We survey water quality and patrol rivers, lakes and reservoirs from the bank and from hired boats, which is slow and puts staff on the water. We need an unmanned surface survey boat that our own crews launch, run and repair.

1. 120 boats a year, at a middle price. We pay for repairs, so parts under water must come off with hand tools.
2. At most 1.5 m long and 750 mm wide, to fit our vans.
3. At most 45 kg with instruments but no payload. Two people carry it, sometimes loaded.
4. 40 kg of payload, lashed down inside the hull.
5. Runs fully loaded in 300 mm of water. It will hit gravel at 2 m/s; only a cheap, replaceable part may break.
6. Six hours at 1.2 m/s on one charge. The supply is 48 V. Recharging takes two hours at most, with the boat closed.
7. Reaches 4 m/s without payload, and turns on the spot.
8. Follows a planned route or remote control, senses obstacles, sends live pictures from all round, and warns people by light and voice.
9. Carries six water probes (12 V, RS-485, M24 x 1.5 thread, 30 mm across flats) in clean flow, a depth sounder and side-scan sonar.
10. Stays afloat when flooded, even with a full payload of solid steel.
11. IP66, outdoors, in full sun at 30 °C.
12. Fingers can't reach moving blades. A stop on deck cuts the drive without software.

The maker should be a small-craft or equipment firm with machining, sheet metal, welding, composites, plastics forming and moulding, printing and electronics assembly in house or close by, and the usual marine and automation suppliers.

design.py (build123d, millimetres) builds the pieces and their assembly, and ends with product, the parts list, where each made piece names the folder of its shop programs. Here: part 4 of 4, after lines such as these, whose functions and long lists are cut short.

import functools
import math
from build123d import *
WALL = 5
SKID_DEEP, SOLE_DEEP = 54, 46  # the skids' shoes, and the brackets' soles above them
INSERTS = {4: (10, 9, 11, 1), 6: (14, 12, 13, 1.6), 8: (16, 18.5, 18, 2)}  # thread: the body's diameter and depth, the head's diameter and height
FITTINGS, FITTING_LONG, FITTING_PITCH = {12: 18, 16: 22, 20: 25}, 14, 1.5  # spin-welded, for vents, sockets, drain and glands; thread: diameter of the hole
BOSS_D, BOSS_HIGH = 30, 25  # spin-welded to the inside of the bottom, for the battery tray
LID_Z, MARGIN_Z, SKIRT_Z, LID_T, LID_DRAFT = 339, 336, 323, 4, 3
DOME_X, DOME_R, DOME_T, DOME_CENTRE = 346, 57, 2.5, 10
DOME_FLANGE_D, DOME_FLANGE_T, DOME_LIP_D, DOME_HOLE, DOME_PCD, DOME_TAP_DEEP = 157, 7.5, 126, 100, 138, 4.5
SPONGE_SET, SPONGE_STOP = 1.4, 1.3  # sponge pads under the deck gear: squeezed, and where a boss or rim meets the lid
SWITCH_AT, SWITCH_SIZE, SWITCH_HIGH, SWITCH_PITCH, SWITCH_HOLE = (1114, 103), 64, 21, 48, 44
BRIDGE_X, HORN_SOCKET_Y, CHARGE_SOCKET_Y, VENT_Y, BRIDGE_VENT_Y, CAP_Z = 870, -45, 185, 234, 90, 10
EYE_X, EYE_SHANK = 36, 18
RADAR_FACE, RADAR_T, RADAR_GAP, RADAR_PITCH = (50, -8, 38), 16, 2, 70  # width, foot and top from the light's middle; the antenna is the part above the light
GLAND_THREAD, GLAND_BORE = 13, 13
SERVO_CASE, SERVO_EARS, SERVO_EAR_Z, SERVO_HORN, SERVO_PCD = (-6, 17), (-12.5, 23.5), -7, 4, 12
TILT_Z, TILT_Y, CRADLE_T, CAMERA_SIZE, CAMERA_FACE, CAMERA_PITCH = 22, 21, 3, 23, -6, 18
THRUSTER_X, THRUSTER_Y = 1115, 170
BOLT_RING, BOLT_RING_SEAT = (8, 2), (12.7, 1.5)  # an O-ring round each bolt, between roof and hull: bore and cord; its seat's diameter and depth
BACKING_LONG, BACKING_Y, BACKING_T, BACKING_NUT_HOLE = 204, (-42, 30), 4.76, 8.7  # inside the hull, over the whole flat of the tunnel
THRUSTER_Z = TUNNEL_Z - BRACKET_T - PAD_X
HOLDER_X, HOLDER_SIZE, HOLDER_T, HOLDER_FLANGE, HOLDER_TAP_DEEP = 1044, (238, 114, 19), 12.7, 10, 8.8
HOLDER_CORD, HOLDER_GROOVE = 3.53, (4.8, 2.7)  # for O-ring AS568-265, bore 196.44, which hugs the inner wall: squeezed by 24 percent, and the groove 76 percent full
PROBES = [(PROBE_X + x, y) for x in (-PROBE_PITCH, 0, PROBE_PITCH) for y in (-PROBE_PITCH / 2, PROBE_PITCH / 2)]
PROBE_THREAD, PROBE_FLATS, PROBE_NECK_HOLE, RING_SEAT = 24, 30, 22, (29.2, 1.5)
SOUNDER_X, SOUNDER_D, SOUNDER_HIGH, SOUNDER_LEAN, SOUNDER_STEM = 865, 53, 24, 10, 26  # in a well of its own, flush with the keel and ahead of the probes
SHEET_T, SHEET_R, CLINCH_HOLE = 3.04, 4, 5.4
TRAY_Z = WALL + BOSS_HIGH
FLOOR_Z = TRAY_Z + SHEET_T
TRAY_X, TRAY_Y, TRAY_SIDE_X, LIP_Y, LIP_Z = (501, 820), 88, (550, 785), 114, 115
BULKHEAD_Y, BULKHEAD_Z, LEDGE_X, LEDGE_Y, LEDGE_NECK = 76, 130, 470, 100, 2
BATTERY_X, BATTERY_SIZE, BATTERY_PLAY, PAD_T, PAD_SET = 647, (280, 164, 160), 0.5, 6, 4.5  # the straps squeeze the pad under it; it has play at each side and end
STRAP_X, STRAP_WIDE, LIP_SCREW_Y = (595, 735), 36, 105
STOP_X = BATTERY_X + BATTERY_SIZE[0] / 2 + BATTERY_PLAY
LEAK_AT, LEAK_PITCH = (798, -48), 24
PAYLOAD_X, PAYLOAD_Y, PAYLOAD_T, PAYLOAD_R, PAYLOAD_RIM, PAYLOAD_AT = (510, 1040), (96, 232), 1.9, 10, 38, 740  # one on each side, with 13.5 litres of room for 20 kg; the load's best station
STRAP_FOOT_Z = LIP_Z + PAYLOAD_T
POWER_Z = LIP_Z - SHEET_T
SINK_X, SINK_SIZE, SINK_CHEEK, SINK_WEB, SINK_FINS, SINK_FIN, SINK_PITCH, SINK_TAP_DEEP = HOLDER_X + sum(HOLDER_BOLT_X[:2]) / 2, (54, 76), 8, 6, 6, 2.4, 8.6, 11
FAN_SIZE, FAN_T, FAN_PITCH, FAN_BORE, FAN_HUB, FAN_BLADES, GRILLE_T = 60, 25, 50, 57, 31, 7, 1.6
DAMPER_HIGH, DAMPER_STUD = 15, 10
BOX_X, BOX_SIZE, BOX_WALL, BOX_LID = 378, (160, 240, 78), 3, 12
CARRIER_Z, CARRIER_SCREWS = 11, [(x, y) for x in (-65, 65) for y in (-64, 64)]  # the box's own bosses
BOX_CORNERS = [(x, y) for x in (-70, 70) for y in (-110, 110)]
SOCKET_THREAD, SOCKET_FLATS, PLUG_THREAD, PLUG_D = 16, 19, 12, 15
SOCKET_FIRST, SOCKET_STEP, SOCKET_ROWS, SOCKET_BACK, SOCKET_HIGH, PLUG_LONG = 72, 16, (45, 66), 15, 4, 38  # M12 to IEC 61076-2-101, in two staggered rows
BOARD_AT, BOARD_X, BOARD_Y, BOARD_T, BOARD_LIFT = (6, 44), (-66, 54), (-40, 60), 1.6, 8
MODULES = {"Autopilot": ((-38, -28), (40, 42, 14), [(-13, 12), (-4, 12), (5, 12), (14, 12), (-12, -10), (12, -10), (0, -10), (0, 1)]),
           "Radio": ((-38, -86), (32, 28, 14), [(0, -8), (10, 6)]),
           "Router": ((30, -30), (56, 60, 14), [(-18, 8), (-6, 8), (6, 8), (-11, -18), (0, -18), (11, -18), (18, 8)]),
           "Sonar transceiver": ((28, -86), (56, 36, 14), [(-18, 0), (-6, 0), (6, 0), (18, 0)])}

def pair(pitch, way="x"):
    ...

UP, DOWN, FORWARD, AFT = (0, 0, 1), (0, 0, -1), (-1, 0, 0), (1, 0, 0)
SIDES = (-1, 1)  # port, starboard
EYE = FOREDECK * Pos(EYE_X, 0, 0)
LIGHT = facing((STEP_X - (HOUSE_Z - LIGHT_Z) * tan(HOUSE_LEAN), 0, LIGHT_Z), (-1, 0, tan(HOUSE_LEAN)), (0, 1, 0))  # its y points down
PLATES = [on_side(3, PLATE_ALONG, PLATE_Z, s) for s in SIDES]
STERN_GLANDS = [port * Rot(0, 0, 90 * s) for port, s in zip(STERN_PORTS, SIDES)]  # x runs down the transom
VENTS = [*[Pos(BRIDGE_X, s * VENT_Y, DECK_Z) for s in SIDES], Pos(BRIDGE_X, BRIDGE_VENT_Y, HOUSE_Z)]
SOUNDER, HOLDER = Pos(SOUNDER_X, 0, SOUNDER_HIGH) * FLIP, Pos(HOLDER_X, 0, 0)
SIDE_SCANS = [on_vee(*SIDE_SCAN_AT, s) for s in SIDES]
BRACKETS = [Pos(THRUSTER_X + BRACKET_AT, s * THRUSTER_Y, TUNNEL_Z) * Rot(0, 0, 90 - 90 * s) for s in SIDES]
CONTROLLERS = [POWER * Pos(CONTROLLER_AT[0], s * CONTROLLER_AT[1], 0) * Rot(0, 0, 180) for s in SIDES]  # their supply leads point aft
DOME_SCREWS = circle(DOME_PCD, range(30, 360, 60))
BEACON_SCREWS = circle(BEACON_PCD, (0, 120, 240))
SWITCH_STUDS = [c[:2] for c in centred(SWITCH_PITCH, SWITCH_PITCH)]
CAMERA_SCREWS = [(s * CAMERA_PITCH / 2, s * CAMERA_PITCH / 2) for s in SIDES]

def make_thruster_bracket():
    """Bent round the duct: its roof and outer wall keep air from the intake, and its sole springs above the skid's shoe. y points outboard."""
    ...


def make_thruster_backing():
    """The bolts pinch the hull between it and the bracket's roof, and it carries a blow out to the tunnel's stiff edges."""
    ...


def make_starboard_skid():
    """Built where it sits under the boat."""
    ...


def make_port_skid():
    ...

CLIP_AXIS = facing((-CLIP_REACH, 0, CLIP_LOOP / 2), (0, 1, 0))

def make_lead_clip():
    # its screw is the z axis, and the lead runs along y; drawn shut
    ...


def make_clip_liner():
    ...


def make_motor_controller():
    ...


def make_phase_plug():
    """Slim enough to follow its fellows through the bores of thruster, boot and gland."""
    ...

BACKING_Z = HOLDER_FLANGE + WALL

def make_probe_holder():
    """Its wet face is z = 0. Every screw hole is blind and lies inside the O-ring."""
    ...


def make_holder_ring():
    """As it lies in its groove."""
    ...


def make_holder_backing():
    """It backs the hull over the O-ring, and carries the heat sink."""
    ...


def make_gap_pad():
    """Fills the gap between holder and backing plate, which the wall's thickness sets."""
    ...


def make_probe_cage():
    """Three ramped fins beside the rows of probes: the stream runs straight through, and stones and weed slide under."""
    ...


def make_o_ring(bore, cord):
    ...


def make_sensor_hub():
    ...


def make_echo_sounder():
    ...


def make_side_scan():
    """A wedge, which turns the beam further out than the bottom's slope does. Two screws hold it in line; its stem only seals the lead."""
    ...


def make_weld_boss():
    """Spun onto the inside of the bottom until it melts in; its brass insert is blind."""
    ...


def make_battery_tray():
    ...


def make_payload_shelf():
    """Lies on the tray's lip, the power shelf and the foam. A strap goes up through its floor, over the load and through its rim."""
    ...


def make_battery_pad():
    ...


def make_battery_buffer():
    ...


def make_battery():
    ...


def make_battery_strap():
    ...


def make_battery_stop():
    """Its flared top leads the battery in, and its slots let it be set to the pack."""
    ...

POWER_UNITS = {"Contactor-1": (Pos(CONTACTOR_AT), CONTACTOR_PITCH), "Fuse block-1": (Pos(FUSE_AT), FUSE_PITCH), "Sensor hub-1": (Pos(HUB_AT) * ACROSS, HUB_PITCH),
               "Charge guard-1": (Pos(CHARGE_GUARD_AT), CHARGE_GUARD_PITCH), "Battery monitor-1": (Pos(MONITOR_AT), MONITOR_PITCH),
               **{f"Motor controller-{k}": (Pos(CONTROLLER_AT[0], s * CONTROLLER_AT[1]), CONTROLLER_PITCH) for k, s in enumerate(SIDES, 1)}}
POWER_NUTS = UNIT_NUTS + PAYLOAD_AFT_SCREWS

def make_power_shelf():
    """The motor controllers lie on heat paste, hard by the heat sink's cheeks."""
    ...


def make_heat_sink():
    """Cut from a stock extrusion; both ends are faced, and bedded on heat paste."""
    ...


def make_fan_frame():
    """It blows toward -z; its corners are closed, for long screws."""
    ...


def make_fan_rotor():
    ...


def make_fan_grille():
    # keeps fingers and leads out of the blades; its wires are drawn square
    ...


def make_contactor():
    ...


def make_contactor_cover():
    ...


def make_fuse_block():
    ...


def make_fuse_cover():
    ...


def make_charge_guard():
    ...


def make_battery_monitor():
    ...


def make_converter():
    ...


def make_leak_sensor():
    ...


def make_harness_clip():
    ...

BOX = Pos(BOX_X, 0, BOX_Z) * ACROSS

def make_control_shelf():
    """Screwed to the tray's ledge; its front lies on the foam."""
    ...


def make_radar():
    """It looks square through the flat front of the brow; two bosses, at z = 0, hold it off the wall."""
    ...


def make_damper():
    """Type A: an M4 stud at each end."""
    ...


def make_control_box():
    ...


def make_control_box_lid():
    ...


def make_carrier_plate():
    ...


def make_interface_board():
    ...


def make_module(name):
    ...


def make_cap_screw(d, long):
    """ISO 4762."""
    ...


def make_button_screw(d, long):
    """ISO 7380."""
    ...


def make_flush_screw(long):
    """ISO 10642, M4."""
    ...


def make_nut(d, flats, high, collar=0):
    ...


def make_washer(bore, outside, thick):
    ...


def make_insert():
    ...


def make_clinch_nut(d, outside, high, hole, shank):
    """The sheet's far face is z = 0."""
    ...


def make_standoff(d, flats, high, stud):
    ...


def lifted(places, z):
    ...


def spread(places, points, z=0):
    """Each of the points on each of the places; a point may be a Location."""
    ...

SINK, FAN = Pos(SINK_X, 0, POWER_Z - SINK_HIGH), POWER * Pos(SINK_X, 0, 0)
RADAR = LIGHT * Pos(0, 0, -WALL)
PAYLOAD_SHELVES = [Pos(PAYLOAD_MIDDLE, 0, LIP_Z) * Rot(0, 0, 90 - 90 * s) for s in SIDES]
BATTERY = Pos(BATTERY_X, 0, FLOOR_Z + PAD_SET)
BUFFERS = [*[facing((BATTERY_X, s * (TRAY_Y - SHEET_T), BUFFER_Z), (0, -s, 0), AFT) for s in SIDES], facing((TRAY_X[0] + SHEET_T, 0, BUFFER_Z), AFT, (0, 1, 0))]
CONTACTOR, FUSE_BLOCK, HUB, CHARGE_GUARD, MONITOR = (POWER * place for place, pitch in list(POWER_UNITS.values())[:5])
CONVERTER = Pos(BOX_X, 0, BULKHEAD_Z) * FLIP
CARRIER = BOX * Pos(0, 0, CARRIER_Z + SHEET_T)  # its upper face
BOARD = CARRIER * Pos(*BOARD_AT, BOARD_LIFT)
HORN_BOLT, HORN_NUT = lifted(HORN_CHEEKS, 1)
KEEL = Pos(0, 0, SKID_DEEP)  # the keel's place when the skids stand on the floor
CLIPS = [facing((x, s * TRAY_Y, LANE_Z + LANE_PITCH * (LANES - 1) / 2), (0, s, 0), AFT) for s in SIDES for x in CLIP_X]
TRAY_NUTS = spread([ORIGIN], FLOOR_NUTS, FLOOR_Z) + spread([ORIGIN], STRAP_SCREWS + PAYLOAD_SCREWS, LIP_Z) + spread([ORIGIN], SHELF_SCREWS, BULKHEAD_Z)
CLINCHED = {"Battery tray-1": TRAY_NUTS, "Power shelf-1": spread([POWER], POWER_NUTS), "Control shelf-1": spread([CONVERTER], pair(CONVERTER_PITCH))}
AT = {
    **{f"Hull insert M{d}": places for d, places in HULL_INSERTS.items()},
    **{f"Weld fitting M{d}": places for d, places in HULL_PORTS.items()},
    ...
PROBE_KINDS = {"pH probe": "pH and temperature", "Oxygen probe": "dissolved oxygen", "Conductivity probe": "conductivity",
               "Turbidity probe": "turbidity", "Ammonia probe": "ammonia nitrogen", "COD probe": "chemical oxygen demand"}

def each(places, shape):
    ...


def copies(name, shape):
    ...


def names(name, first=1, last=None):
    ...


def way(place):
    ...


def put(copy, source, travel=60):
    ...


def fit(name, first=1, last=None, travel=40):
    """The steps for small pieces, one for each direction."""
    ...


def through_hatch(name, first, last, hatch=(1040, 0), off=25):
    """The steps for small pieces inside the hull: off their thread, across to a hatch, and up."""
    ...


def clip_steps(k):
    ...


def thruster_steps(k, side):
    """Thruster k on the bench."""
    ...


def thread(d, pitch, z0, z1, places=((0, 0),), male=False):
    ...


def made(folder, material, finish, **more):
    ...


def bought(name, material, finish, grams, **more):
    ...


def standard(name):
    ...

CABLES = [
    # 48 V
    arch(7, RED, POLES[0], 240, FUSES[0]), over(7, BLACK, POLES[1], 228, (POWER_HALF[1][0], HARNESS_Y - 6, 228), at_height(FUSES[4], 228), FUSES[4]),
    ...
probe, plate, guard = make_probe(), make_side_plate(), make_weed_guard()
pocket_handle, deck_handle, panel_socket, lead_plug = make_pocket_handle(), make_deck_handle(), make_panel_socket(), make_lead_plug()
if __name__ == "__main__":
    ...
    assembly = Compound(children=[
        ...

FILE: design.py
        *copies("Nozzle insert", make_insert()),  # Nozzle insert
        *each(BRACKETS, make_thruster_bracket()),  # Thruster bracket
        *copies("Bracket screw, thread lock", make_flush_screw(12)),  # Bracket screw, thread lock
        *each(CONTROLLERS, make_motor_controller()),  # Motor controller
        *copies("Phase plug", make_phase_plug()),  # Phase plug
        *copies("Thruster bolt, thread lock", make_button_screw(6, 20)),  # Thruster bolt, thread lock
        *copies("Bolt seal", make_washer(6.7, 11, 1)),  # Bolt seal
        *copies("Bolt O-ring", make_o_ring(*BOLT_RING)),  # Bolt O-ring
        *each(lifted(BRACKETS, WALL), make_thruster_backing()),  # Thruster backing plate
        *copies("Backing nut", make_clinch_nut(6, 11, 4, BACKING_NUT_HOLE, 0.9)),  # Backing nut
        KEEL * make_port_skid(),  # Port skid-1
        KEEL * make_starboard_skid(),  # Starboard skid-1
        *copies("Ramp screw, nylon patch", make_button_screw(4, 12)),  # Ramp screw, nylon patch
        *copies("Shoe screw, thread lock", make_flush_screw(12)),  # Shoe screw, thread lock
        *copies("Lead clip", make_lead_clip()),  # Lead clip
        *each(spread(AT["Lead clip"], [CLIP_AXIS]), make_clip_liner()),  # Lead clip liner
        *copies("Clip screw, nylon patch", make_button_screw(4, 8)),  # Clip screw, nylon patch
        KEEL * HOLDER * make_probe_holder(),  # Probe holder-1
        KEEL * HOLDER * Pos(0, 0, HOLDER_FLANGE - HOLDER_GROOVE[1] + HOLDER_CORD / 2) * make_holder_ring(),  # Holder O-ring-1
        KEEL * HOLDER * Pos(0, 0, BACKING_Z) * make_holder_backing(),  # Holder backing plate-1
        *copies("Holder bolt, thread lock", make_cap_screw(4, 14)),  # Holder bolt, thread lock

        KEEL * Pos(SINK_X, 0, HOLDER_T) * make_gap_pad(),  # Gap pad-1
        KEEL * SINK * make_heat_sink(),  # Heat sink-1
        *copies("Sink foot screw, thread lock", make_flush_screw(12)),  # Sink foot screw, thread lock
        *copies("Sink screw, thread lock", make_cap_screw(4, 12)),  # Sink screw, thread lock
        KEEL * FAN * make_fan_frame(),  # Fan frame-1
        KEEL * FAN * make_fan_rotor(),  # Fan rotor-1
        KEEL * FAN * Pos(0, 0, FAN_T) * make_fan_grille(),  # Fan grille-1
        *copies("Fan screw, thread lock", make_button_screw(4, 30)),  # Fan screw, thread lock
        KEEL * HOLDER * Pos(PROBES[0]) * probe,  # pH probe-1
        KEEL * HOLDER * Pos(PROBES[1]) * probe,  # Oxygen probe-1
        KEEL * HOLDER * Pos(PROBES[2]) * probe,  # Conductivity probe-1
        KEEL * HOLDER * Pos(PROBES[3]) * probe,  # Turbidity probe-1
        KEEL * HOLDER * Pos(PROBES[4]) * probe,  # Ammonia probe-1
        KEEL * HOLDER * Pos(PROBES[5]) * probe,  # COD probe-1
        *copies("Probe O-ring", make_o_ring(PROBE_THREAD, 2)),  # Probe O-ring
        KEEL * HOLDER * make_probe_cage(),  # Probe cage-1
        *copies("Cage screw, nylon patch", make_button_screw(4, 10)),  # Cage screw, nylon patch
        KEEL * HUB * make_sensor_hub(),  # Sensor hub-1
        KEEL * SOUNDER * make_echo_sounder(),  # Echo sounder-1
        *each(SIDE_SCANS, make_side_scan()),  # Side-scan transducer
        *copies("Side-scan screw, nylon patch", make_button_screw(4, 14)),  # Side-scan screw, nylon patch
        *copies("Weld boss", make_weld_boss()),  # Weld boss
        KEEL * make_battery_tray(),  # Battery tray-1
        *copies("Clinch nut", make_clinch_nut(4, 7.9, 2, CLINCH_HOLE, 2.2)),  # Clinch nut
        *copies("Tray screw, thread lock", make_button_screw(6, 16)),  # Tray screw, thread lock
        KEEL * Pos(BATTERY_X, 0, FLOOR_Z) * make_battery_pad(),  # Battery pad-1
        *each(BUFFERS, make_battery_buffer()),  # Battery buffer
        KEEL * BATTERY * make_battery(),  # Battery-1
        *each([Pos(x, 0, 0) for x in STRAP_X], make_battery_strap()),  # Battery strap
        *copies("Strap screw, thread lock", make_cap_screw(4, 12)),  # Strap screw, thread lock
        KEEL * Pos(STOP_X, 0, FLOOR_Z) * make_battery_stop(),  # Battery stop-1
        *each(PAYLOAD_SHELVES, make_payload_shelf()),  # Payload shelf
        *copies("Payload shelf screw, thread lock", make_button_screw(4, 8)),  # Payload shelf screw, thread lock
        KEEL * Pos(0, 0, POWER_Z) * make_power_shelf(),  # Power shelf-1
        KEEL * CONTACTOR * make_contactor(),  # Contactor-1
        KEEL * CONTACTOR * make_contactor_cover(),  # Contactor cover-1
        KEEL * FUSE_BLOCK * make_fuse_block(),  # Fuse block-1
        KEEL * FUSE_BLOCK * make_fuse_cover(),  # Fuse cover-1
        KEEL * CHARGE_GUARD * make_charge_guard(),  # Charge guard-1
        KEEL * MONITOR * make_battery_monitor(),  # Battery monitor-1
        KEEL * CONVERTER * make_converter(),  # Converter-1
        KEEL * Pos(*LEAK_AT, TRAY_Z) * make_leak_sensor(),  # Leak sensor-1
        *copies("Unit screw, thread lock", make_cap_screw(4, 8)),  # Unit screw, thread lock
        *each(CLIPS, make_harness_clip()),  # Harness clip
        KEEL * Pos(0, 0, BULKHEAD_Z) * make_control_shelf(),  # Control shelf-1
        *copies("Shelf screw, thread lock", make_cap_screw(4, 8)),  # Shelf screw, thread lock
        KEEL * RADAR * make_radar(),  # Obstacle radar-1
        *copies("Radar screw, thread lock", make_flush_screw(12)),  # Radar screw, thread lock
        *copies("Damper", make_damper()),  # Damper
        *copies("Damper nut", make_nut(4, 7, 3.2, 1.8)),  # Damper nut
        KEEL * BOX * make_control_box(),  # Control box-1
        *copies("Panel socket", panel_socket),  # Panel socket
        *copies("Coaxial socket", panel_socket),  # Coaxial socket
        *copies("Socket nut", make_nut(SOCKET_THREAD, SOCKET_FLATS, 3)),  # Socket nut
        *copies("Lead plug", lead_plug),  # Lead plug
        *copies("Coaxial plug", lead_plug),  # Coaxial plug
        KEEL * BOX * Pos(0, 0, BOX_SIZE[2]) * make_control_box_lid(),  # Control box lid-1
        *copies("Box lid screw", make_cap_screw(4, 16)),  # Box lid screw
        *copies("Carrier screw, nylon patch", make_cap_screw(4, 8)),  # Carrier screw, nylon patch
        KEEL * BOX * Pos(0, 0, CARRIER_Z) * make_carrier_plate(),  # Carrier plate-1
        *copies("Board standoff", make_standoff(3, 5.5, BOARD_LIFT, 6)),  # Board standoff
        KEEL * BOARD * make_interface_board(),  # Interface board-1
        KEEL * CARRIER * Pos(MODULES["Autopilot"][0]) * make_module("Autopilot"),  # Autopilot-1
        KEEL * CARRIER * Pos(MODULES["Radio"][0]) * make_module("Radio"),  # Radio-1
        KEEL * CARRIER * Pos(MODULES["Router"][0]) * make_module("Router"),  # Router-1
        KEEL * CARRIER * Pos(MODULES["Sonar transceiver"][0]) * make_module("Sonar transceiver"),  # Sonar transceiver-1
        *copies("Board screw, nylon patch", make_cap_screw(3, 6)),  # Board screw, nylon patch
    ])

    ORANGE, NYLON, ANODISED, STAINLESS = "#e5461a plastic", "black plastic", "anodised aluminium", "stainless steel 316"
    SHEET, PLATE = "aluminium 5052-H32", "aluminium 6061-T6"
    MOTOR = "flooded brushless outrunner motor kit 4226, 48 V, 700 W, 100 KV, sensorless, potted"
    SERVO = "bus servo actuator 20 g, 5 V, metal gears, 360 deg magnetic encoder, 0.4 N m stall"
    BEACON_UNIT = "LED warning beacon 12 V 12 W, IP67, three M4 inserts"
    LIGHT_UNIT, HORN_UNIT = "LED light bar 12 V 9 W, IP68, with sealing pad", "hailing horn 12 V 20 W with amplifier, IP66"
    SWITCH_UNIT = "battery isolator switch 48 V 275 A, IP66, detented, with terminal cover"
    CONTACTOR_UNIT = "sealed contactor 48 V 100 A, 12 V coil with economiser and precharge, with terminal cover"
    FAN_UNIT, CLIP_UNIT = "axial fan 60 x 60 x 25, 12 V 1.8 W, 38 m3/h, IP68, closed corners", "P-clip 8 mm, band 12 wide, rubber-lined stainless A4, M4"
    CHARGE_UNIT = "sealed charge socket with cap, M16, 2 pins, 60 V 20 A, IP68"
    FUSE_UNIT = "fuse block 58 V with 60 A and 5 A fuses, negative bus and insulating cover"
    WHIP_UNIT, BOX_UNIT = "whip antenna 700-2700 MHz, M12 sealed bulkhead base", "die-cast aluminium enclosure 240 x 160 x 90, painted, IP67, with M4 inserts, lid gasket and vent membrane, supplied drilled"
    M12_STUD, M16_STUD = thread(12, 1.5, 0, -12, male=True), thread(16, 1.5, 0, -14, male=True)
    SOCKET_THREADS = thread(SOCKET_THREAD, 1.5, 0, -SOCKET_BACK, male=True) + thread(PLUG_THREAD, 1, SOCKET_HIGH, SOCKET_HIGH - 9)
    PLUG_THREADS = thread(PLUG_THREAD, 1, 0, -8, male=True)

    product = {
        "name": "Unmanned surface survey boat",
        "yearly": 120,
        "balances": True,  # it floats
        # "foam" is closed-cell EPDM sponge, and "HDPE" a UV-stabilised rotomoulding grade
        "pieces": {
            "Hull": made("hull", "HDPE", ORANGE),
            "Fore lid": made("fore_lid", "ASA", "#10131a plastic"),
            "Aft lid": made("aft_lid", "ASA", "#10131a plastic"),
            "Fore hatch gasket": made("fore_gasket", "foam", "black"),
            "Aft hatch gasket": made("aft_gasket", "foam", "black"),
            "Fore lid liner": made("fore_liner", "foam", "dark grey"),
            "Aft lid liner": made("aft_liner", "foam", "dark grey"),
            "Pocket handle": made("pocket_handle", "PA12", NYLON),
            "Deck handle": made("deck_handle", "PA12", NYLON),
            "Side plate": made("side_plate", "acrylic", "#14182a plastic"),
            "Horn stirrup": made("horn_stirrup", SHEET, "black paint"),
            "Dome flange": made("dome_flange", PLATE, ANODISED, threads=thread(3, 0.5, 0, DOME_TAP_DEEP, DOME_SCREWS)),
            "Dome gasket": made("dome_gasket", "foam", "black"),
            "Antenna pad": made("antenna_pad", "foam", "black"),
            "Beacon pad": made("beacon_pad", "foam", "black"),
            "Switch pad": made("switch_pad", "foam", "black"),
            "Horn pad": made("horn_pad", "rubber EPDM", "black rubber"),
            "Camera cup": made("camera_cup", "PA12", NYLON),
            "Pan yoke": made("pan_yoke", "PA12", NYLON),
            "Tilt cradle": made("tilt_cradle", "PA12", NYLON),
            "Nozzle": made("nozzle", "PA12", NYLON),
            "Stator base": made("stator_base", "PA12", NYLON),
            "Support tube": made("support_tube", PLATE, ANODISED),
            "Rotor bell": made("rotor_bell", PLATE, ANODISED),
            "Shaft": made("shaft", STAINLESS, "stainless steel"),
            "Collar": made("collar", STAINLESS, "stainless steel"),
            "Port propeller": made("port_propeller", "PA12", "dark grey plastic"),
            "Starboard propeller": made("starboard_propeller", "PA12", "dark grey plastic"),
            "Nose cone": made("nose_cone", "PA12", NYLON),
            "Tail cone": made("tail_cone", "PA12", NYLON),
            "Weed guard": made("weed_guard", "PA12", NYLON),
            "Thruster bracket": made("thruster_bracket", SHEET, "black anodised aluminium"),
            "Thruster backing plate": made("thruster_backing", SHEET, "aluminium"),
            "Port skid": made("port_skid", "PA12", NYLON),
            "Starboard skid": made("starboard_skid", "PA12", NYLON),
            "Probe holder": made("probe_holder", PLATE, "black anodised aluminium"),
            "Holder backing plate": made("holder_backing", SHEET, "aluminium"),
            "Heat sink": made("heat_sink", "aluminium 6063-T6", "aluminium"),
            "Probe cage": made("probe_cage", "PA12", NYLON),
            "Battery tray": made("battery_tray", SHEET, "aluminium"),
            "Battery pad": made("battery_pad", "foam", "dark grey"),
            "Battery buffer": made("battery_buffer", "ABS", NYLON),
            "Battery strap": made("battery_strap", SHEET, "aluminium"),
            "Battery stop": made("battery_stop", SHEET, "aluminium"),
            "Payload shelf": made("payload_shelf", SHEET, "aluminium"),
            "Power shelf": made("power_shelf", SHEET, "aluminium"),
            "Control shelf": made("control_shelf", SHEET, "aluminium"),
            "Carrier plate": made("carrier_plate", SHEET, "aluminium"),
            "Interface board": made("interface_board", "FR4", "green"),
            "Fore edge trim": bought("U edge trim for 4 mm, 1.8 m, joined to a ring", "rubber EPDM", "black rubber", 50),
            "Aft edge trim": bought("U edge trim for 4 mm, 1.3 m, joined to a ring", "rubber EPDM", "black rubber", 38),
            # Swamped, the boat displaces 75 litres with these 43 and the lids' liners: that barely carries it with 40 kg of steel on board, which weighs 35 kg in water
            "Buoyancy foam": bought("two-part polyurethane resin for rigid closed-cell buoyancy foam, 35 kg/m3", "polyurethane resin", "#e6d9a8 plastic", 1500),
            "Bow eye": bought("collar eye bolt M8 x 18, small eye, stainless A4, set with thread lock", STAINLESS, "stainless steel", 23, threads=thread(8, 1.25, 0, -EYE_SHANK, male=True)),
            "Bow light": bought(LIGHT_UNIT, PLATE, "aluminium", 110),
            "Bow light lens": bought(LIGHT_UNIT, "PC", "white plastic", 8),
            "Elbow gland": bought("long-thread swivel elbow gland M20 x 1.5, 90 deg, nylon, with O-ring, IP68", "PA6", NYLON, 20, threads=thread(20, 1.5, 0, -GLAND_THREAD, male=True)),
            "Panel socket": bought("M12 panel socket with pigtail, coded and rated for its circuit, M16 x 1.5, IP67", "brass", "nickel", 18, threads=SOCKET_THREADS),
            "Coaxial socket": bought("coaxial bulkhead socket with pigtail, 50 ohm, M16 x 1.5, IP67", "brass", "nickel", 18, threads=SOCKET_THREADS),
            "Socket nut": bought("panel nut M16 x 1.5, 19 across flats", "brass", "nickel", 2.8, threads=thread(SOCKET_THREAD, 1.5, 0, 3)),
            "Lead plug": bought("M12 plug on its lead, coded and rated for its circuit, IP67", "PA6", NYLON, 12, threads=PLUG_THREADS),
            "Coaxial plug": bought("threaded coaxial plug on its lead, 50 ohm, IP67", "PA6", NYLON, 12, threads=PLUG_THREADS),
            "Phase plug": bought("bullet plug 4 mm, 50 A, gold-plated, with sleeve", "brass", "brass", 2),
            "Lead boot": bought("ribbed chafe boot 8 x 16, 110 long, with a neck for an M20 gland", "rubber EPDM", "black rubber", 16),
            "Vent": bought("hooded membrane vent M12 x 1.5, IP68", "PA6", NYLON, 6, threads=M12_STUD),
            "Horn socket": bought("sealed deck socket with plug, M16, 4 pins, 5 A, IP68", "PA6", NYLON, 32, threads=M16_STUD),
            "Charge socket": bought(CHARGE_UNIT, "PA6", NYLON, 16, threads=M16_STUD + thread(20, 1.5, 22, CAP_Z, male=True)),
            "Charge socket cap": bought(CHARGE_UNIT, "PA6", "#e3b51e plastic", 6, threads=thread(20, 1.5, CAP_Z, 22.5)),
            "Drain plug": bought("through-hull drain M16 x 1.5 with O-ring and sealed plug, bore 11", "PA6", NYLON, 5, threads=M16_STUD),
            "Satellite antenna": bought("GPS and BeiDou antenna, 90 mm, M16 stud", "ASA", "white plastic", 130, threads=thread(16, 1.5, -SPONGE_STOP, -16, male=True)),
            "Whip base": bought(WHIP_UNIT, "ASA", NYLON, 30, threads=M12_STUD),
            "Whip antenna": bought(WHIP_UNIT, "ASA", "#d5d9e4 plastic", 25),
            "Stern camera": bought("fixed HD network camera, 120 deg lens, 12 V PoE 2 W, IP67, M12 sealed bulkhead base", "ASA", NYLON, 90, threads=M12_STUD),
            "Beacon base": bought(BEACON_UNIT, "ASA", NYLON, 260, threads=thread(4, 0.7, -SPONGE_STOP, 9, BEACON_SCREWS)),
            "Beacon reflector": bought(BEACON_UNIT, "PC", "chrome", 160),
            "Beacon lens": bought(BEACON_UNIT, "PC", "clear", 150),
            "Horn": bought(HORN_UNIT, "ASA", "#10131a plastic", 520),
            "Horn band": bought(HORN_UNIT, "ASA", "chrome", 2),
            "Main switch": bought(SWITCH_UNIT, "PA6-GF30", NYLON, 190, threads=thread(4, 0.7, -SPONGE_STOP, -13, SWITCH_STUDS, True)),
            "Main switch knob": bought(SWITCH_UNIT, "PA6", "#c4142c plastic", 25),
            "Main switch cover": bought(SWITCH_UNIT, "PA6", NYLON, 8),
            "Camera dome": bought("optical dome 114 mm, smoked", "PC", "#1b2438 plastic", 74),
            "Camera": bought("HD network camera module 12 V 2 W, M12 lens", "ABS", NYLON, 28, threads=thread(2, 0.4, 0, -5, CAMERA_SCREWS)),
            "Camera servo": bought(SERVO, PLATE, "dark grey plastic", 18),
            "Camera servo output": bought(SERVO, PLATE, "aluminium", 2, threads=thread(2, 0.4, SERVO_HORN, 0.5, pair(SERVO_PCD))),
            "Stator": bought(MOTOR, "copper, potted", "copper", 240),
            "Rotor ring": bought(MOTOR, "coated steel ring with neodymium magnets", "nickel", 112),
            "Bush": bought("flanged plain bush 8 x 10 x 10, flange 15, PEEK compound for under water", "PEEK", NYLON, 0.6),
            "Aft bush": bought("plain bush 8 x 10 x 10, PEEK compound for under water", "PEEK", NYLON, 0.4),
            # 185 N on 210 mm2 at 3.5 m/s: PV 3.1, a fifth of what the pair bears in silty water
            "Thrust seat": bought("pump thrust ring 10.1 x 20 x 3, sintered silicon carbide, lapped, three water grooves", "silicon carbide ceramic", "dark grey", 2.1),
            "Thrust ring": bought("pump thrust ring 8.1 x 20 x 2, sintered silicon carbide, lapped", "silicon carbide ceramic", "dark grey", 1.6),
            "Motor controller": bought("brushless speed controller 48 V 60 A, reversing, potted, with three 4 mm phase sockets", PLATE, "blue anodised aluminium", 220),
            "Small bonded seal": bought("bonded seal M4, 4.9 x 8.6 x 1, stainless and nitrile", STAINLESS, "stainless steel", 0.25),
            "Harness clip": bought("self-adhesive flat-cable clip, 50 mm, latched", "PA6", NYLON, 4),
            "Clinch nut": bought("self-clinching nut M4, shank 2.2, stainless", STAINLESS, "stainless steel", 0.8, threads=thread(4, 0.7, 2, -2.2)),
            **{name: bought(f"{reading} probe, 12 V, RS-485, M24 x 1.5, 30 across flats", "acetal (POM)", "dark grey plastic", 190, threads=thread(PROBE_THREAD, 1.5, 0, HOLDER_T - 1, male=True))
               for name, reading in PROBE_KINDS.items()},
            "Probe O-ring": {"bought": "ORING 24x2", "material": "rubber EPDM"},
            "Bolt O-ring": {"bought": f"ORING {BOLT_RING[0]}x{BOLT_RING[1]}", "material": "rubber EPDM"},
            "Holder O-ring": bought("O-ring AS568-265, bore 196.44, cord 3.53, 70 Shore A", "rubber EPDM", "black rubber", 7),
            "Bolt seal": bought("bonded seal M6, 6.7 x 11 x 1, stainless and nitrile", STAINLESS, "stainless steel", 0.4),
            "Lead clip": bought(CLIP_UNIT, STAINLESS, "stainless steel", 4.9),
            "Lead clip liner": bought(CLIP_UNIT, "rubber EPDM", "black rubber", 0.9),
            "Gap pad": bought("thermal gap pad 54 x 76 x 3, soft, 3 W/mK", "silicone", "grey rubber", 34),
            "Fan frame": bought(FAN_UNIT, "PBT-GF30", NYLON, 38),
            "Fan rotor": bought(FAN_UNIT, "PBT-GF30", "dark grey plastic", 26),
            "Fan grille": bought("wire finger guard for a 60 mm fan, stainless", STAINLESS, "stainless steel", 10),
            "Battery monitor": bought("battery monitor module 60 V 100 A: shunt, pack voltage, isolated CAN output, potted", PLATE, ANODISED, 70),
            "Sensor hub": bought("M12 distribution box, 8 ports, RS-485, IP67, with its plugs", "PA6", "yellow plastic", 290),
            "Echo sounder": bought("single-beam echo sounder 200 kHz, 12 V, RS-485, flush puck, potted, M16 stem with O-ring", "PVC", NYLON, 220, threads=thread(16, 1.5, 0, -SOUNDER_STEM, male=True)),
            "Side-scan transducer": bought("side-scan sonar transducer 900 kHz, potted in a wedge, M16 stem with pad, two screw holes", "PVC", NYLON, 180, threads=M16_STUD),
            "Battery": bought("lithium battery pack 48 V 30 Ah, sealed, with thermistor and a protection board that stops the charge at the cells' upper temperature limit", "ABS", "#24509a plastic", 9500),
            "Contactor": bought(CONTACTOR_UNIT, "PA6-GF30", "white plastic", 330),
            "Contactor cover": bought(CONTACTOR_UNIT, "PA6", NYLON, 8),
            "Fuse block": bought(FUSE_UNIT, "PA6-GF30", NYLON, 130),
            "Fuse cover": bought(FUSE_UNIT, "PC", "clear", 12),
            "Charge guard": bought("charge input module 60 V 20 A: 25 A fuse and ideal blocking diode, potted", PLATE, ANODISED, 55),
            "Converter": bought("DC converter 48 V to 12 V 10 A, potted, fused", PLATE, "aluminium", 270),
            "Leak sensor": bought("bilge water sensor, two electrodes, two M4 inserts", "PA6", "white plastic", 15, threads=thread(4, 0.7, 0, -9, pair(LEAK_PITCH, "y"))),
            "Obstacle radar": bought("obstacle radar 77 GHz, 12 V 2.5 W, IP67, two M4 inserts", "PBT-GF30", NYLON, 70, threads=thread(4, 0.7, 0, -9, pair(RADAR_PITCH))),
            "Damper": bought("rubber buffer mount 15 x 15 M4, two studs 10 mm", "zinc steel", "black rubber", 8,  # rubber between two steel plates
                             threads=thread(4, 0.7, 0, -DAMPER_STUD, male=True) + thread(4, 0.7, DAMPER_HIGH, DAMPER_HIGH + DAMPER_STUD, male=True)),
            "Control box": bought(BOX_UNIT, "aluminium A380", "light grey paint", 845,
                                  threads=thread(4, 0.7, BOX_SIZE[2], BOX_SIZE[2] - 12, BOX_CORNERS) + thread(4, 0.7, CARRIER_Z, BOX_WALL + 1, CARRIER_SCREWS)),
            "Control box lid": bought(BOX_UNIT, "aluminium A380", "light grey paint", 375),
            "Autopilot": bought("autopilot module 5 V 3 W with inertial unit, compass, CAN port and two-antenna satellite receiver", "ABS", "orange plastic", 55),
            "Radio": bought("data and remote-control radio module 5 V 2 W", "ABS", NYLON, 25),
            "Router": bought("4G router module 12 V 4 W, three Ethernet ports, two with 12 V PoE, serial port and audio out", "ABS", "dark grey plastic", 95),
            "Sonar transceiver": bought("side-scan sonar transceiver module 900 kHz, two channels, 12 V 5 W, Ethernet", "ABS", "#24509a plastic", 45),
            **{f"Hull insert M{d}": bought(f"blind mould-in insert M{d} for rotomoulding, {INSERTS[d][0]} x {INSERTS[d][1]}, domed, with hexagon neck and flange, stainless A4", STAINLESS, "stainless steel", grams,
                                           threads=thread(d, pitch, INSERTS[d][3], 1.5 - INSERTS[d][1])) for d, pitch, grams in ((4, 0.7, 3.8), (6, 1, 9.4), (8, 1.25, 20))},
            **{f"Weld fitting M{d}": bought(f"spin-weld fitting {FITTINGS[d]} x {FITTING_LONG}, polyethylene, female M{d} x {FITTING_PITCH}", "HDPE", ORANGE, grams,
                                            threads=thread(d, FITTING_PITCH, 0, -FITTING_LONG)) for d, grams in ((12, 1.9), (16, 2.4), (20, 2.4))},
            "Weld boss": bought("spin-weld boss 30 x 25, polyethylene, with blind brass M6 insert", "HDPE", "white plastic", 16, threads=thread(6, 1, BOSS_HIGH, BOSS_HIGH - 15)),
            "Lid screw, nylon patch": bought("low flat-head screw M4 x 12, head 12 x 1.5, hexagon socket, blackened stainless A4", STAINLESS, "blackened steel", 2.3, threads=thread(4, 0.7, 0, -12, male=True)),
            "Board standoff": bought("male-female hexagon standoff M3 x 8 + 6, 5.5 across flats, stainless", STAINLESS, "stainless steel", 1.6,
                                     threads=thread(3, 0.5, BOARD_LIFT, 2) + thread(3, 0.5, 0, -6, male=True)),
            "Nozzle insert": {"bought": "INSERT M4x8"},
            **{name: standard(size) for name, size in {
                "Radar screw, thread lock": "ISO10642 M4x12", "Bracket screw, thread lock": "ISO10642 M4x12", "Handle screw, nylon patch": "ISO7380 M6x20",
                "Side-scan screw, nylon patch": "ISO7380 M4x14", "Tray screw, thread lock": "ISO7380 M6x16", "Light screw, nylon patch": "ISO7380 M4x14",
                "Plate screw, nylon patch": "ISO7380 M4x10", "Stirrup screw": "ISO7380 M4x16", "Beacon screw, nylon patch": "ISO7380 M4x14",
                "Dome screw, nylon patch": "ISO7380 M3x14", "Thruster bolt, thread lock": "ISO7380 M6x20", "Holder bolt, thread lock": "ISO4762 M4x14",
                "Horn bolt": "ISO4762 M5x40", "Box lid screw": "ISO4762 M4x16", "Propeller screw, thread lock": "ISO4762 M4x12",
                "Cage screw, nylon patch": "ISO7380 M4x10", "Unit screw, thread lock": "ISO4762 M4x8", "Strap screw, thread lock": "ISO4762 M4x12",
                "Payload shelf screw, thread lock": "ISO7380 M4x8", "Backing nut": "CLINCH M6", "Ramp screw, nylon patch": "ISO7380 M4x12", "Shoe screw, thread lock": "ISO10642 M4x12",
                "Clip screw, nylon patch": "ISO7380 M4x8", "Sink foot screw, thread lock": "ISO10642 M4x12", "Sink screw, thread lock": "ISO4762 M4x12", "Fan screw, thread lock": "ISO7380 M4x30",
                "Shelf screw, thread lock": "ISO4762 M4x8", "Carrier screw, nylon patch": "ISO4762 M4x8", "Nose cone screw, thread lock": "ISO4762 M3x20",
                "Tube screw, thread lock": "ISO4762 M3x10", "Board screw, nylon patch": "ISO4762 M3x6", "Camera head screw, nylon patch": "ISO4762 M2x6",
                "Set screw, thread lock": "ISO4026 M4x5", "Strut screw": "TAPPING 2.9x13", "Tail cone screw": "TAPPING 2.9x13", "Guard screw": "TAPPING 2.9x13",
                "Servo screw": "TAPPING 2.2x6.5", "M12 locknut": "ISO4035 M12x1.5", "M16 locknut": "ISO4035 M16x1.5", "Horn nut": "ISO7040 M5",
                "Deck gear nut": "ISO10511 M4", "Damper nut": "ISO10511 M4", "Deck gear washer": "ISO7089 M4", "Horn washer": "ISO7089 M5", "Handle washer": "ISO7089 M6"}.items()},
        },
        "bodies": {
            "boat": ["Hull-1"],
            **{f"{side} rotor": [f"Shaft-{k}", f"Rotor bell-{k}", f"Rotor ring-{k}", f"Thrust ring-{k}", f"Collar-{k}", f"Set screw, thread lock-{k}", f"{side.capitalize()} propeller-1", *names("Propeller screw, thread lock", 3 * k - 2, 3 * k)]
               for k, side in ((1, "port"), (2, "starboard"))},
            "camera yoke": ["Camera servo output-1", "Pan yoke-1", "Camera servo-2", *names("Servo screw", 3, 4), *names("Camera head screw, nylon patch", 1, 2)],
            "camera": ["Camera servo output-2", "Tilt cradle-1", "Camera-1", *names("Camera head screw, nylon patch", 3, 6)],
            "switch knob": ["Main switch knob-1"],
            "fan rotor": ["Fan rotor-1"],
        },
        "joins": [
            *[[copy, "Hull-1", "weld"] for name in AT if name.startswith("Weld") for copy in names(name)],  # spin-welded
            *[[pin, f"Motor controller-{1 + k // 3}", "press"] for k, pin in enumerate(names("Phase plug"))],  # by their sprung contacts
            *[[f"{end} {part}-1", f"{end} lid-1", "glue"] for end in ("Fore", "Aft") for part in ("hatch gasket", "edge trim", "lid liner")],
            # Pressing makes the sheet flow into the clinch nut's undercut and knurl, which hold it both ways
            *[[nut, sheet, "press"] for nut, sheet in zip(names("Clinch nut"), [sheet for sheet, nuts in CLINCHED.items() for nut in nuts])],
            *[[nut, f"Thruster backing plate-{1 + k // 4}", "press"] for k, nut in enumerate(names("Backing nut"))],
            # The gland's dome nut clamps the boot, the knurled inserts are melted in, and the bushes are sold oversize for their reamed seats.
            # The shaft's fit carries only the bushes' drag: its head and the thrust rings hold the bell both ways
            *[join for k in (1, 2) for join in (
                [f"Stator-{k}", f"Support tube-{k}", "glue"], [f"Rotor ring-{k}", f"Rotor bell-{k}", "glue"], [f"Shaft-{k}", f"Rotor bell-{k}", "press"],
                [f"Lead boot-{k}", f"Elbow gland-{k}", "press"],
                [f"Bush-{k}", f"Support tube-{k}", "press"], [f"Aft bush-{k}", f"Support tube-{k}", "press"],
                [f"Thrust seat-{k}", f"Support tube-{k}", "glue"], [f"Thrust ring-{k}", f"Rotor bell-{k}", "glue"],
                *[[insert, f"Nozzle-{k}", "press"] for insert in names("Nozzle insert", 5 * k - 4, 5 * k)])],
            *[[name, "Battery tray-1", "glue"] for name in ["Battery pad-1", *names("Battery buffer", 1, 3), *names("Harness clip", 1, len(CLIPS))]],
        ],
        "joints": [
            *[{"name": f"{side} propeller", "type": "hinge", "on": "boat", "moves": f"{side} rotor", "at": [THRUSTER_X, s * THRUSTER_Y, SKID_DEEP + THRUSTER_Z], "axis": AFT}
              for s, side in zip(SIDES, ("port", "starboard"))],
            {"name": "camera pan", "type": "hinge", "on": "boat", "moves": "camera yoke", "at": [DOME_X, 0, SKID_DEEP + LID_Z], "axis": UP, "range": [-175, 175]},
            {"name": "camera tilt", "type": "hinge", "on": "camera yoke", "moves": "camera", "at": [DOME_X, 0, SKID_DEEP + LID_Z + TILT_Z], "axis": [0, 1, 0], "range": [-15, 75]},
            {"name": "fan", "type": "hinge", "on": "boat", "moves": "fan rotor", "at": [SINK_X, 0, SKID_DEEP + LIP_Z], "axis": UP},  # it runs whenever the boat is on
            {"name": "main switch", "type": "hinge", "on": "boat", "moves": "switch knob", "at": [*SWITCH_AT, SKID_DEEP + LID_Z], "axis": UP, "range": [0, 90],
             "holds_by": ["Main switch knob-1", "Main switch-1"]},  # 0 is on and 90 is off, each with a detent inside the switch
        ],
        "drives": [
            # Direct drive: 22 kPa on an air gap of 42 x 26 gives 1.6 N m, and 100 KV takes 16 A for 1.5 N m. At 4500 rpm and that torque
            # each jet leaves at 6.9 m/s and pushes with 78 N, which drives the boat at about 4.6 m/s, less what the close guards cost in thrust.
            *[{"joint": f"{side} propeller", "by": [f"Stator-{k}", f"Rotor ring-{k}"], "rated": 1.5, "peak": 2.5, "speed": 27000} for k, side in ((1, "port"), (2, "starboard"))],
            *[{"joint": joint, "by": [f"Camera servo-{k}", f"Camera servo output-{k}"], "rated": 0.1, "peak": 0.4, "speed": 120} for k, joint in ((1, "camera pan"), (2, "camera tilt"))],
        ],
        # Unladen the boat floats level, 125 above the keel; with 40 kg, half on each shelf, at 189 and under a degree by the stern
        "tools": [{"on": f"Payload shelf-{k}", "at": [PAYLOAD_AT, s * sum(PAYLOAD_Y) / 2, SKID_DEEP + STRAP_FOOT_Z], "payload_kg": 20} for k, s in enumerate(SIDES, 1)],
        # 48 V, 60 A: battery -> fuse -> main switch (the stop) -> battery monitor's shunt -> contactor -> both motor controllers (26 A peak each) -> phase plugs -> motor leads.
        # 48 V, 5 A: behind the monitor -> fuse -> converter. Every 48 V stud is covered, and above the water line of the unladen boat.
        # Charging, 20 A: deck socket -> charge guard -> the battery's charge plug; the guard's diode leaves the socket's pins dead.
        # 12 V, 10 A: converter -> interface board, which has a fuse for each branch: beacon, bow light, horn and contactor coil (switched in
        #   the plus lead), radar, fan, sensor hub (probes and sounder on a terminated RS-485 pair, biased to idle at 0.48 V), sonar transceiver,
        #   and router, which feeds both cameras over their Ethernet leads.
        # 5 V, 2 A: regulator on the board, with a diode and a store that ride out a branch's fault -> autopilot and radio.
        # 5 V, 3 A: a second, fused regulator -> the camera servos alone. The leak sensor is an input of the board.
        # The battery monitor sends pack voltage, current and the charge used to the autopilot over isolated CAN; the autopilot reports them ashore,
        #   and turns for home when the charge left nears what the way back takes, or the pack falls to 44 V.
        # The sonar transceiver fires both side-scan transducers, digitises their echoes and sends them to the router by Ethernet.
        # The autopilot reads both satellite antennas, and sends each motor controller its pulses; without pulses they stop.
        # It passes readings and position to the radio and the router; the router's audio lead feeds the horn's amplifier.
        # Every lead is plugged to the outside of the control box, which is wired and tested on the bench.
        # Heat goes from the power shelf, and with the fan's air from the die-cast box, down the heat sink (4 W/K) to the wet probe holder. On a sunny
        #   30 C day in water of 26 C, the air inside stays near 45 C and the modules near 60; at full power the controllers reach 70.
        # A lead of several cores is drawn as one jacket that ends at its plug
        "cables": CABLES,
        "order": [
            # The inserts are set on the mould's pins, and the hull's charge of powder is poured in and melts round them
            {"put": [copy for d in INSERTS for copy in names(f"Hull insert M{d}")]}, {"put": ["Hull-1"], "in_place": "poured"},
            *[step for d in FITTINGS for step in fit(f"Weld fitting M{d}")], *fit("Weld boss", travel=350),
            # greased bolts hold the thrusters' backing plates while the foam is poured over them
            *[step for k, s in enumerate(SIDES, 1) for step in (
                {"group": f"backing {k}", "steps": [{"put": [f"Thruster backing plate-{k}"]}, *fit("Backing nut", 4 * k - 3, 4 * k)]},
                {"put": [f"@backing {k}"], "path": [(0, 0, 20), (-91, -100 * s, 0), (0, 0, 300)]})],
            {"put": ["Buoyancy foam-1"], "in_place": "poured"},
            # outside fittings, none of which needs a nut under the deck
            put("Bow eye-1", EYE), {"put": ["Obstacle radar-1"], "path": [(130, 0, 0), (0, 0, 150)]}, *fit("Radar screw, thread lock"),
            put(["Bow light-1", "Bow light lens-1"], LIGHT), *fit("Light screw, nylon patch"),
            put(["Pocket handle-1", "Pocket handle-2", "Deck handle-1", "Deck handle-2"], UP, 120), *fit("Handle washer"), *fit("Handle screw, nylon patch"),
            put("Side plate-1", PLATES[0]), put("Side plate-2", PLATES[1]), *fit("Drain plug"), *fit("Plate screw, nylon patch"),
            *fit("Elbow gland"), *[put(f"Lead boot-{k}", list(Plane(gland).x_dir), 40) for k, gland in enumerate(STERN_GLANDS, 1)],
            put([*names("Vent", 1, len(VENTS)), "Horn socket-1", "Charge socket-1"], UP), put("Charge socket cap-1", UP),
            put("Echo sounder-1", DOWN, 120), put("Side-scan transducer-1", SIDE_SCANS[0]), put("Side-scan transducer-2", SIDE_SCANS[1]), *fit("Side-scan screw, nylon patch"),
            *through_hatch("M16 locknut", 1, 3),
            # probe holder, with the heat sink on its backing plate; probes
            {"group": "holder", "steps": [{"put": ["Probe holder-1"]}, put(["Holder O-ring-1", "Gap pad-1"], UP)]}, put("@holder", DOWN, 120),
            {"group": "sink", "steps": [{"put": ["Holder backing plate-1"]}, put("Heat sink-1", UP), *fit("Sink foot screw, thread lock")]},
            {"put": ["@sink"], "path": [(0, 0, 60), (-400, 0, 0), (0, 0, 300)]}, *fit("Holder bolt, thread lock", travel=350),
            put(names("Probe O-ring"), DOWN, 120), put([f"{name}-1" for name in PROBE_KINDS], DOWN, 180), put("Probe cage-1", DOWN, 120), *fit("Cage screw, nylon patch"),

            # battery tray, power shelf and payload shelves, all by the fore hatch
            {"group": "tray", "steps": [
                {"put": ["Battery tray-1"]}, *fit("Clinch nut", 1, len(TRAY_NUTS), 160),
                put(["Battery stop-1", "Battery pad-1"], UP, 200), put("Leak sensor-1", DOWN), *fit("Unit screw, thread lock", 1, 4),
                *[put(name, UP, 200) for name in names("Battery buffer", 1, 3)], *[put(f"Harness clip-{k}", clip) for k, clip in enumerate(CLIPS, 1)]]},
            {"put": ["@tray"], "path": [(0, 0, 30), (-30, 0, 0), (0, 0, 350)]}, *fit("Tray screw, thread lock"),
            {"group": "power", "steps": [
                {"put": ["Power shelf-1"]}, *fit("Clinch nut", len(TRAY_NUTS) + 1, len(TRAY_NUTS + POWER_NUTS)),
                put(["Contactor-1", "Contactor cover-1"], UP), put(["Fuse block-1", "Fuse cover-1"], UP), put(list(POWER_UNITS)[2:], UP), *fit("Unit screw, thread lock", 5, 18, 80),
                put(["Fan frame-1", "Fan rotor-1"], UP), put("Fan grille-1", UP), *fit("Fan screw, thread lock")]},
            {"put": ["@power"], "path": [(0, 0, 40), (-355, 0, 0), (0, 0, 250)]}, *fit("Sink screw, thread lock"),
            *[{"put": [f"Payload shelf-{k}"], "path": [(0, 0, 80), (0, -sum(PAYLOAD_Y) / 2 * s, 0), (-246, 0, 0), (0, 0, 200)]} for k, s in enumerate(SIDES, 1)],
            *fit("Payload shelf screw, thread lock"),
            # thrusters; each lead is drawn up through its boot and gland, and plugged into its controller
            *[step for k, side in ((1, "port"), (2, "starboard")) for step in (thruster_steps(k, side), put(f"@{side} thruster", DOWN, 150))],
            *fit("Bolt seal", travel=150), *fit("Thruster bolt, thread lock", travel=150), *clip_steps(3), *clip_steps(4),
            put(["Tail cone-1", "Tail cone-2"], AFT, 150), *fit("Tail cone screw", travel=150),
            *[{"put": copy, "path": [(-ahead, 0, 0), (0, 0, -150)]} for copy, ahead in ((["Weed guard-1", "Weed guard-2"], 60), (names("Guard screw"), 76))],
            put(["Port skid-1", "Starboard skid-1"], DOWN, 150), *fit("Ramp screw, nylon patch"), *fit("Shoe screw, thread lock"), *fit("Phase plug", travel=200),
            # control box and battery
            {"group": "control", "steps": [
                {"put": ["Control shelf-1"]}, *fit("Clinch nut", len(TRAY_NUTS + POWER_NUTS) + 1), put("Converter-1", DOWN), *fit("Unit screw, thread lock", 19),
                *fit("Damper"), *fit("Damper nut", 1, 4), put("Control box-1", UP), *fit("Small bonded seal", 3, travel=90), *fit("Damper nut", 5, travel=90),
                put("Carrier plate-1", UP, 90), *fit("Carrier screw, nylon patch", travel=90), *fit("Board standoff", travel=90),
                put(["Interface board-1", *[f"{name}-1" for name in MODULES]], UP, 90), *fit("Board screw, nylon patch", travel=90),
                *fit("Panel socket"), *fit("Coaxial socket"),
                *[{"put": [nut], "path": [[13 * v for v in way(place)], (0, 0, 60)]} for nut, place in zip(names("Socket nut"), AT["Socket nut"])],
                put("Control box lid-1", UP), *fit("Box lid screw")]},
            {"put": ["@control"], "path": [(0, 0, 35), (60, 0, 0), (0, 0, 250)]}, *fit("Shelf screw, thread lock"),
            *[step for name in ("Lead plug", "Coaxial plug") for step in through_hatch(name, 1, None, (BOX_X, 0), 10)],
            put("Battery-1", UP, 320), put(["Battery strap-1", "Battery strap-2"], UP, 250), *fit("Strap screw, thread lock"),
            # lids
            {"group": "fore lid", "steps": [
                {"put": ["Fore lid-1"]}, put(["Fore hatch gasket-1", "Fore edge trim-1"], DOWN), put("Dome gasket-1", UP), put("Camera dome-1", UP), put("Dome flange-1", UP, 90),
                {"group": "camera head", "steps": [
                    {"put": ["Camera cup-1"]}, put(["Camera servo-1", "Camera servo output-1"], UP), *fit("Servo screw", 1, 2),
                    {"group": "yoke", "steps": [{"put": ["Pan yoke-1"]}, put(["Camera servo-2", "Camera servo output-2"], (0, -1, 0)), *fit("Servo screw", 3, 4)]},
                    put("@yoke", UP), *fit("Camera head screw, nylon patch", 1, 2), put("Tilt cradle-1", UP), *fit("Camera head screw, nylon patch", 3, 4), put("Camera-1", AFT), *fit("Camera head screw, nylon patch", 5, 6)]},
                put("@camera head", DOWN, 80), *fit("Dome screw, nylon patch"), put(["Antenna pad-1", "Beacon pad-1"], UP), put("Satellite antenna-1", UP), *fit("M16 locknut", 4, 4),
                put(["Beacon base-1", "Beacon reflector-1", "Beacon lens-1"], UP), *fit("Deck gear washer", 1, 3), *fit("Beacon screw, nylon patch"), put("Fore lid liner-1", DOWN, 80)]},
            {"group": "aft lid", "steps": [
                {"put": ["Aft lid-1"]}, put(["Aft hatch gasket-1", "Aft edge trim-1"], DOWN), put(["Antenna pad-2", "Switch pad-1", "Horn pad-1"], UP), put("Satellite antenna-2", UP), *fit("M16 locknut", 5, 5),
                put(["Main switch-1", "Main switch knob-1", "Main switch cover-1"], UP), put("Horn stirrup-1", UP), *fit("Small bonded seal", 1, 2), *fit("Stirrup screw"),
                *fit("Deck gear washer", 4), *fit("Deck gear nut"),
                put(["Horn-1", "Horn band-1"], UP), *fit("Horn washer", travel=20), put("Horn bolt-1", HORN_BOLT), put("Horn nut-1", HORN_NUT, 20),
                *[put([f"Whip base-{k}", f"Whip antenna-{k}"], UP) for k in (1, 2)], put("Stern camera-1", UP), *fit("M12 locknut"), put("Aft lid liner-1", DOWN, 80)]},
            put("@fore lid", UP, 120), put("@aft lid", UP, 120), *fit("Lid screw, nylon patch"),  # then, with the vents capped, the boat must hold 3 kPa of air
        ],
        "show": [
            {"move": {"main switch": 90}, "seconds": 0.4}, {"move": {"main switch": 0}, "seconds": 0.4}, {"light": True, "seconds": 0.4},
            {"move": {"port propeller": 1440, "starboard propeller": -1440, "fan": 1440, "camera pan": 100, "camera tilt": 20}, "seconds": 2, "steady": True},  # ahead
            {"move": {"port propeller": 2520, "starboard propeller": -360, "fan": 2880, "camera pan": -100, "camera tilt": 50}, "seconds": 1.8, "steady": True},  # turning on the spot
            {"move": {"port propeller": 3600, "starboard propeller": -1440, "fan": 3960, "camera pan": 0, "camera tilt": 0}, "seconds": 1.5, "steady": True},
        ],
        # The boat carries no fluid of its own: water only passes the open ducts and the flooded motors, and washes the probes.
        "spec": {"grams": 35000, "volts": 48, "watts": 220, "run_hours": 6, "ip": 66, "use": "outdoor, wet", "rpm": 4500,
                 "loads": [{"on": "Pocket handle-1", "newtons": 360, "way": UP}, {"on": "Deck handle-1", "newtons": 360, "way": UP},  # half of the laden boat
                           {"on": "Bow eye-1", "newtons": 400, "way": FORWARD}, {"on": "Nozzle-1", "newtons": 185, "way": FORWARD}]},  # towing; thrust at rest
    }
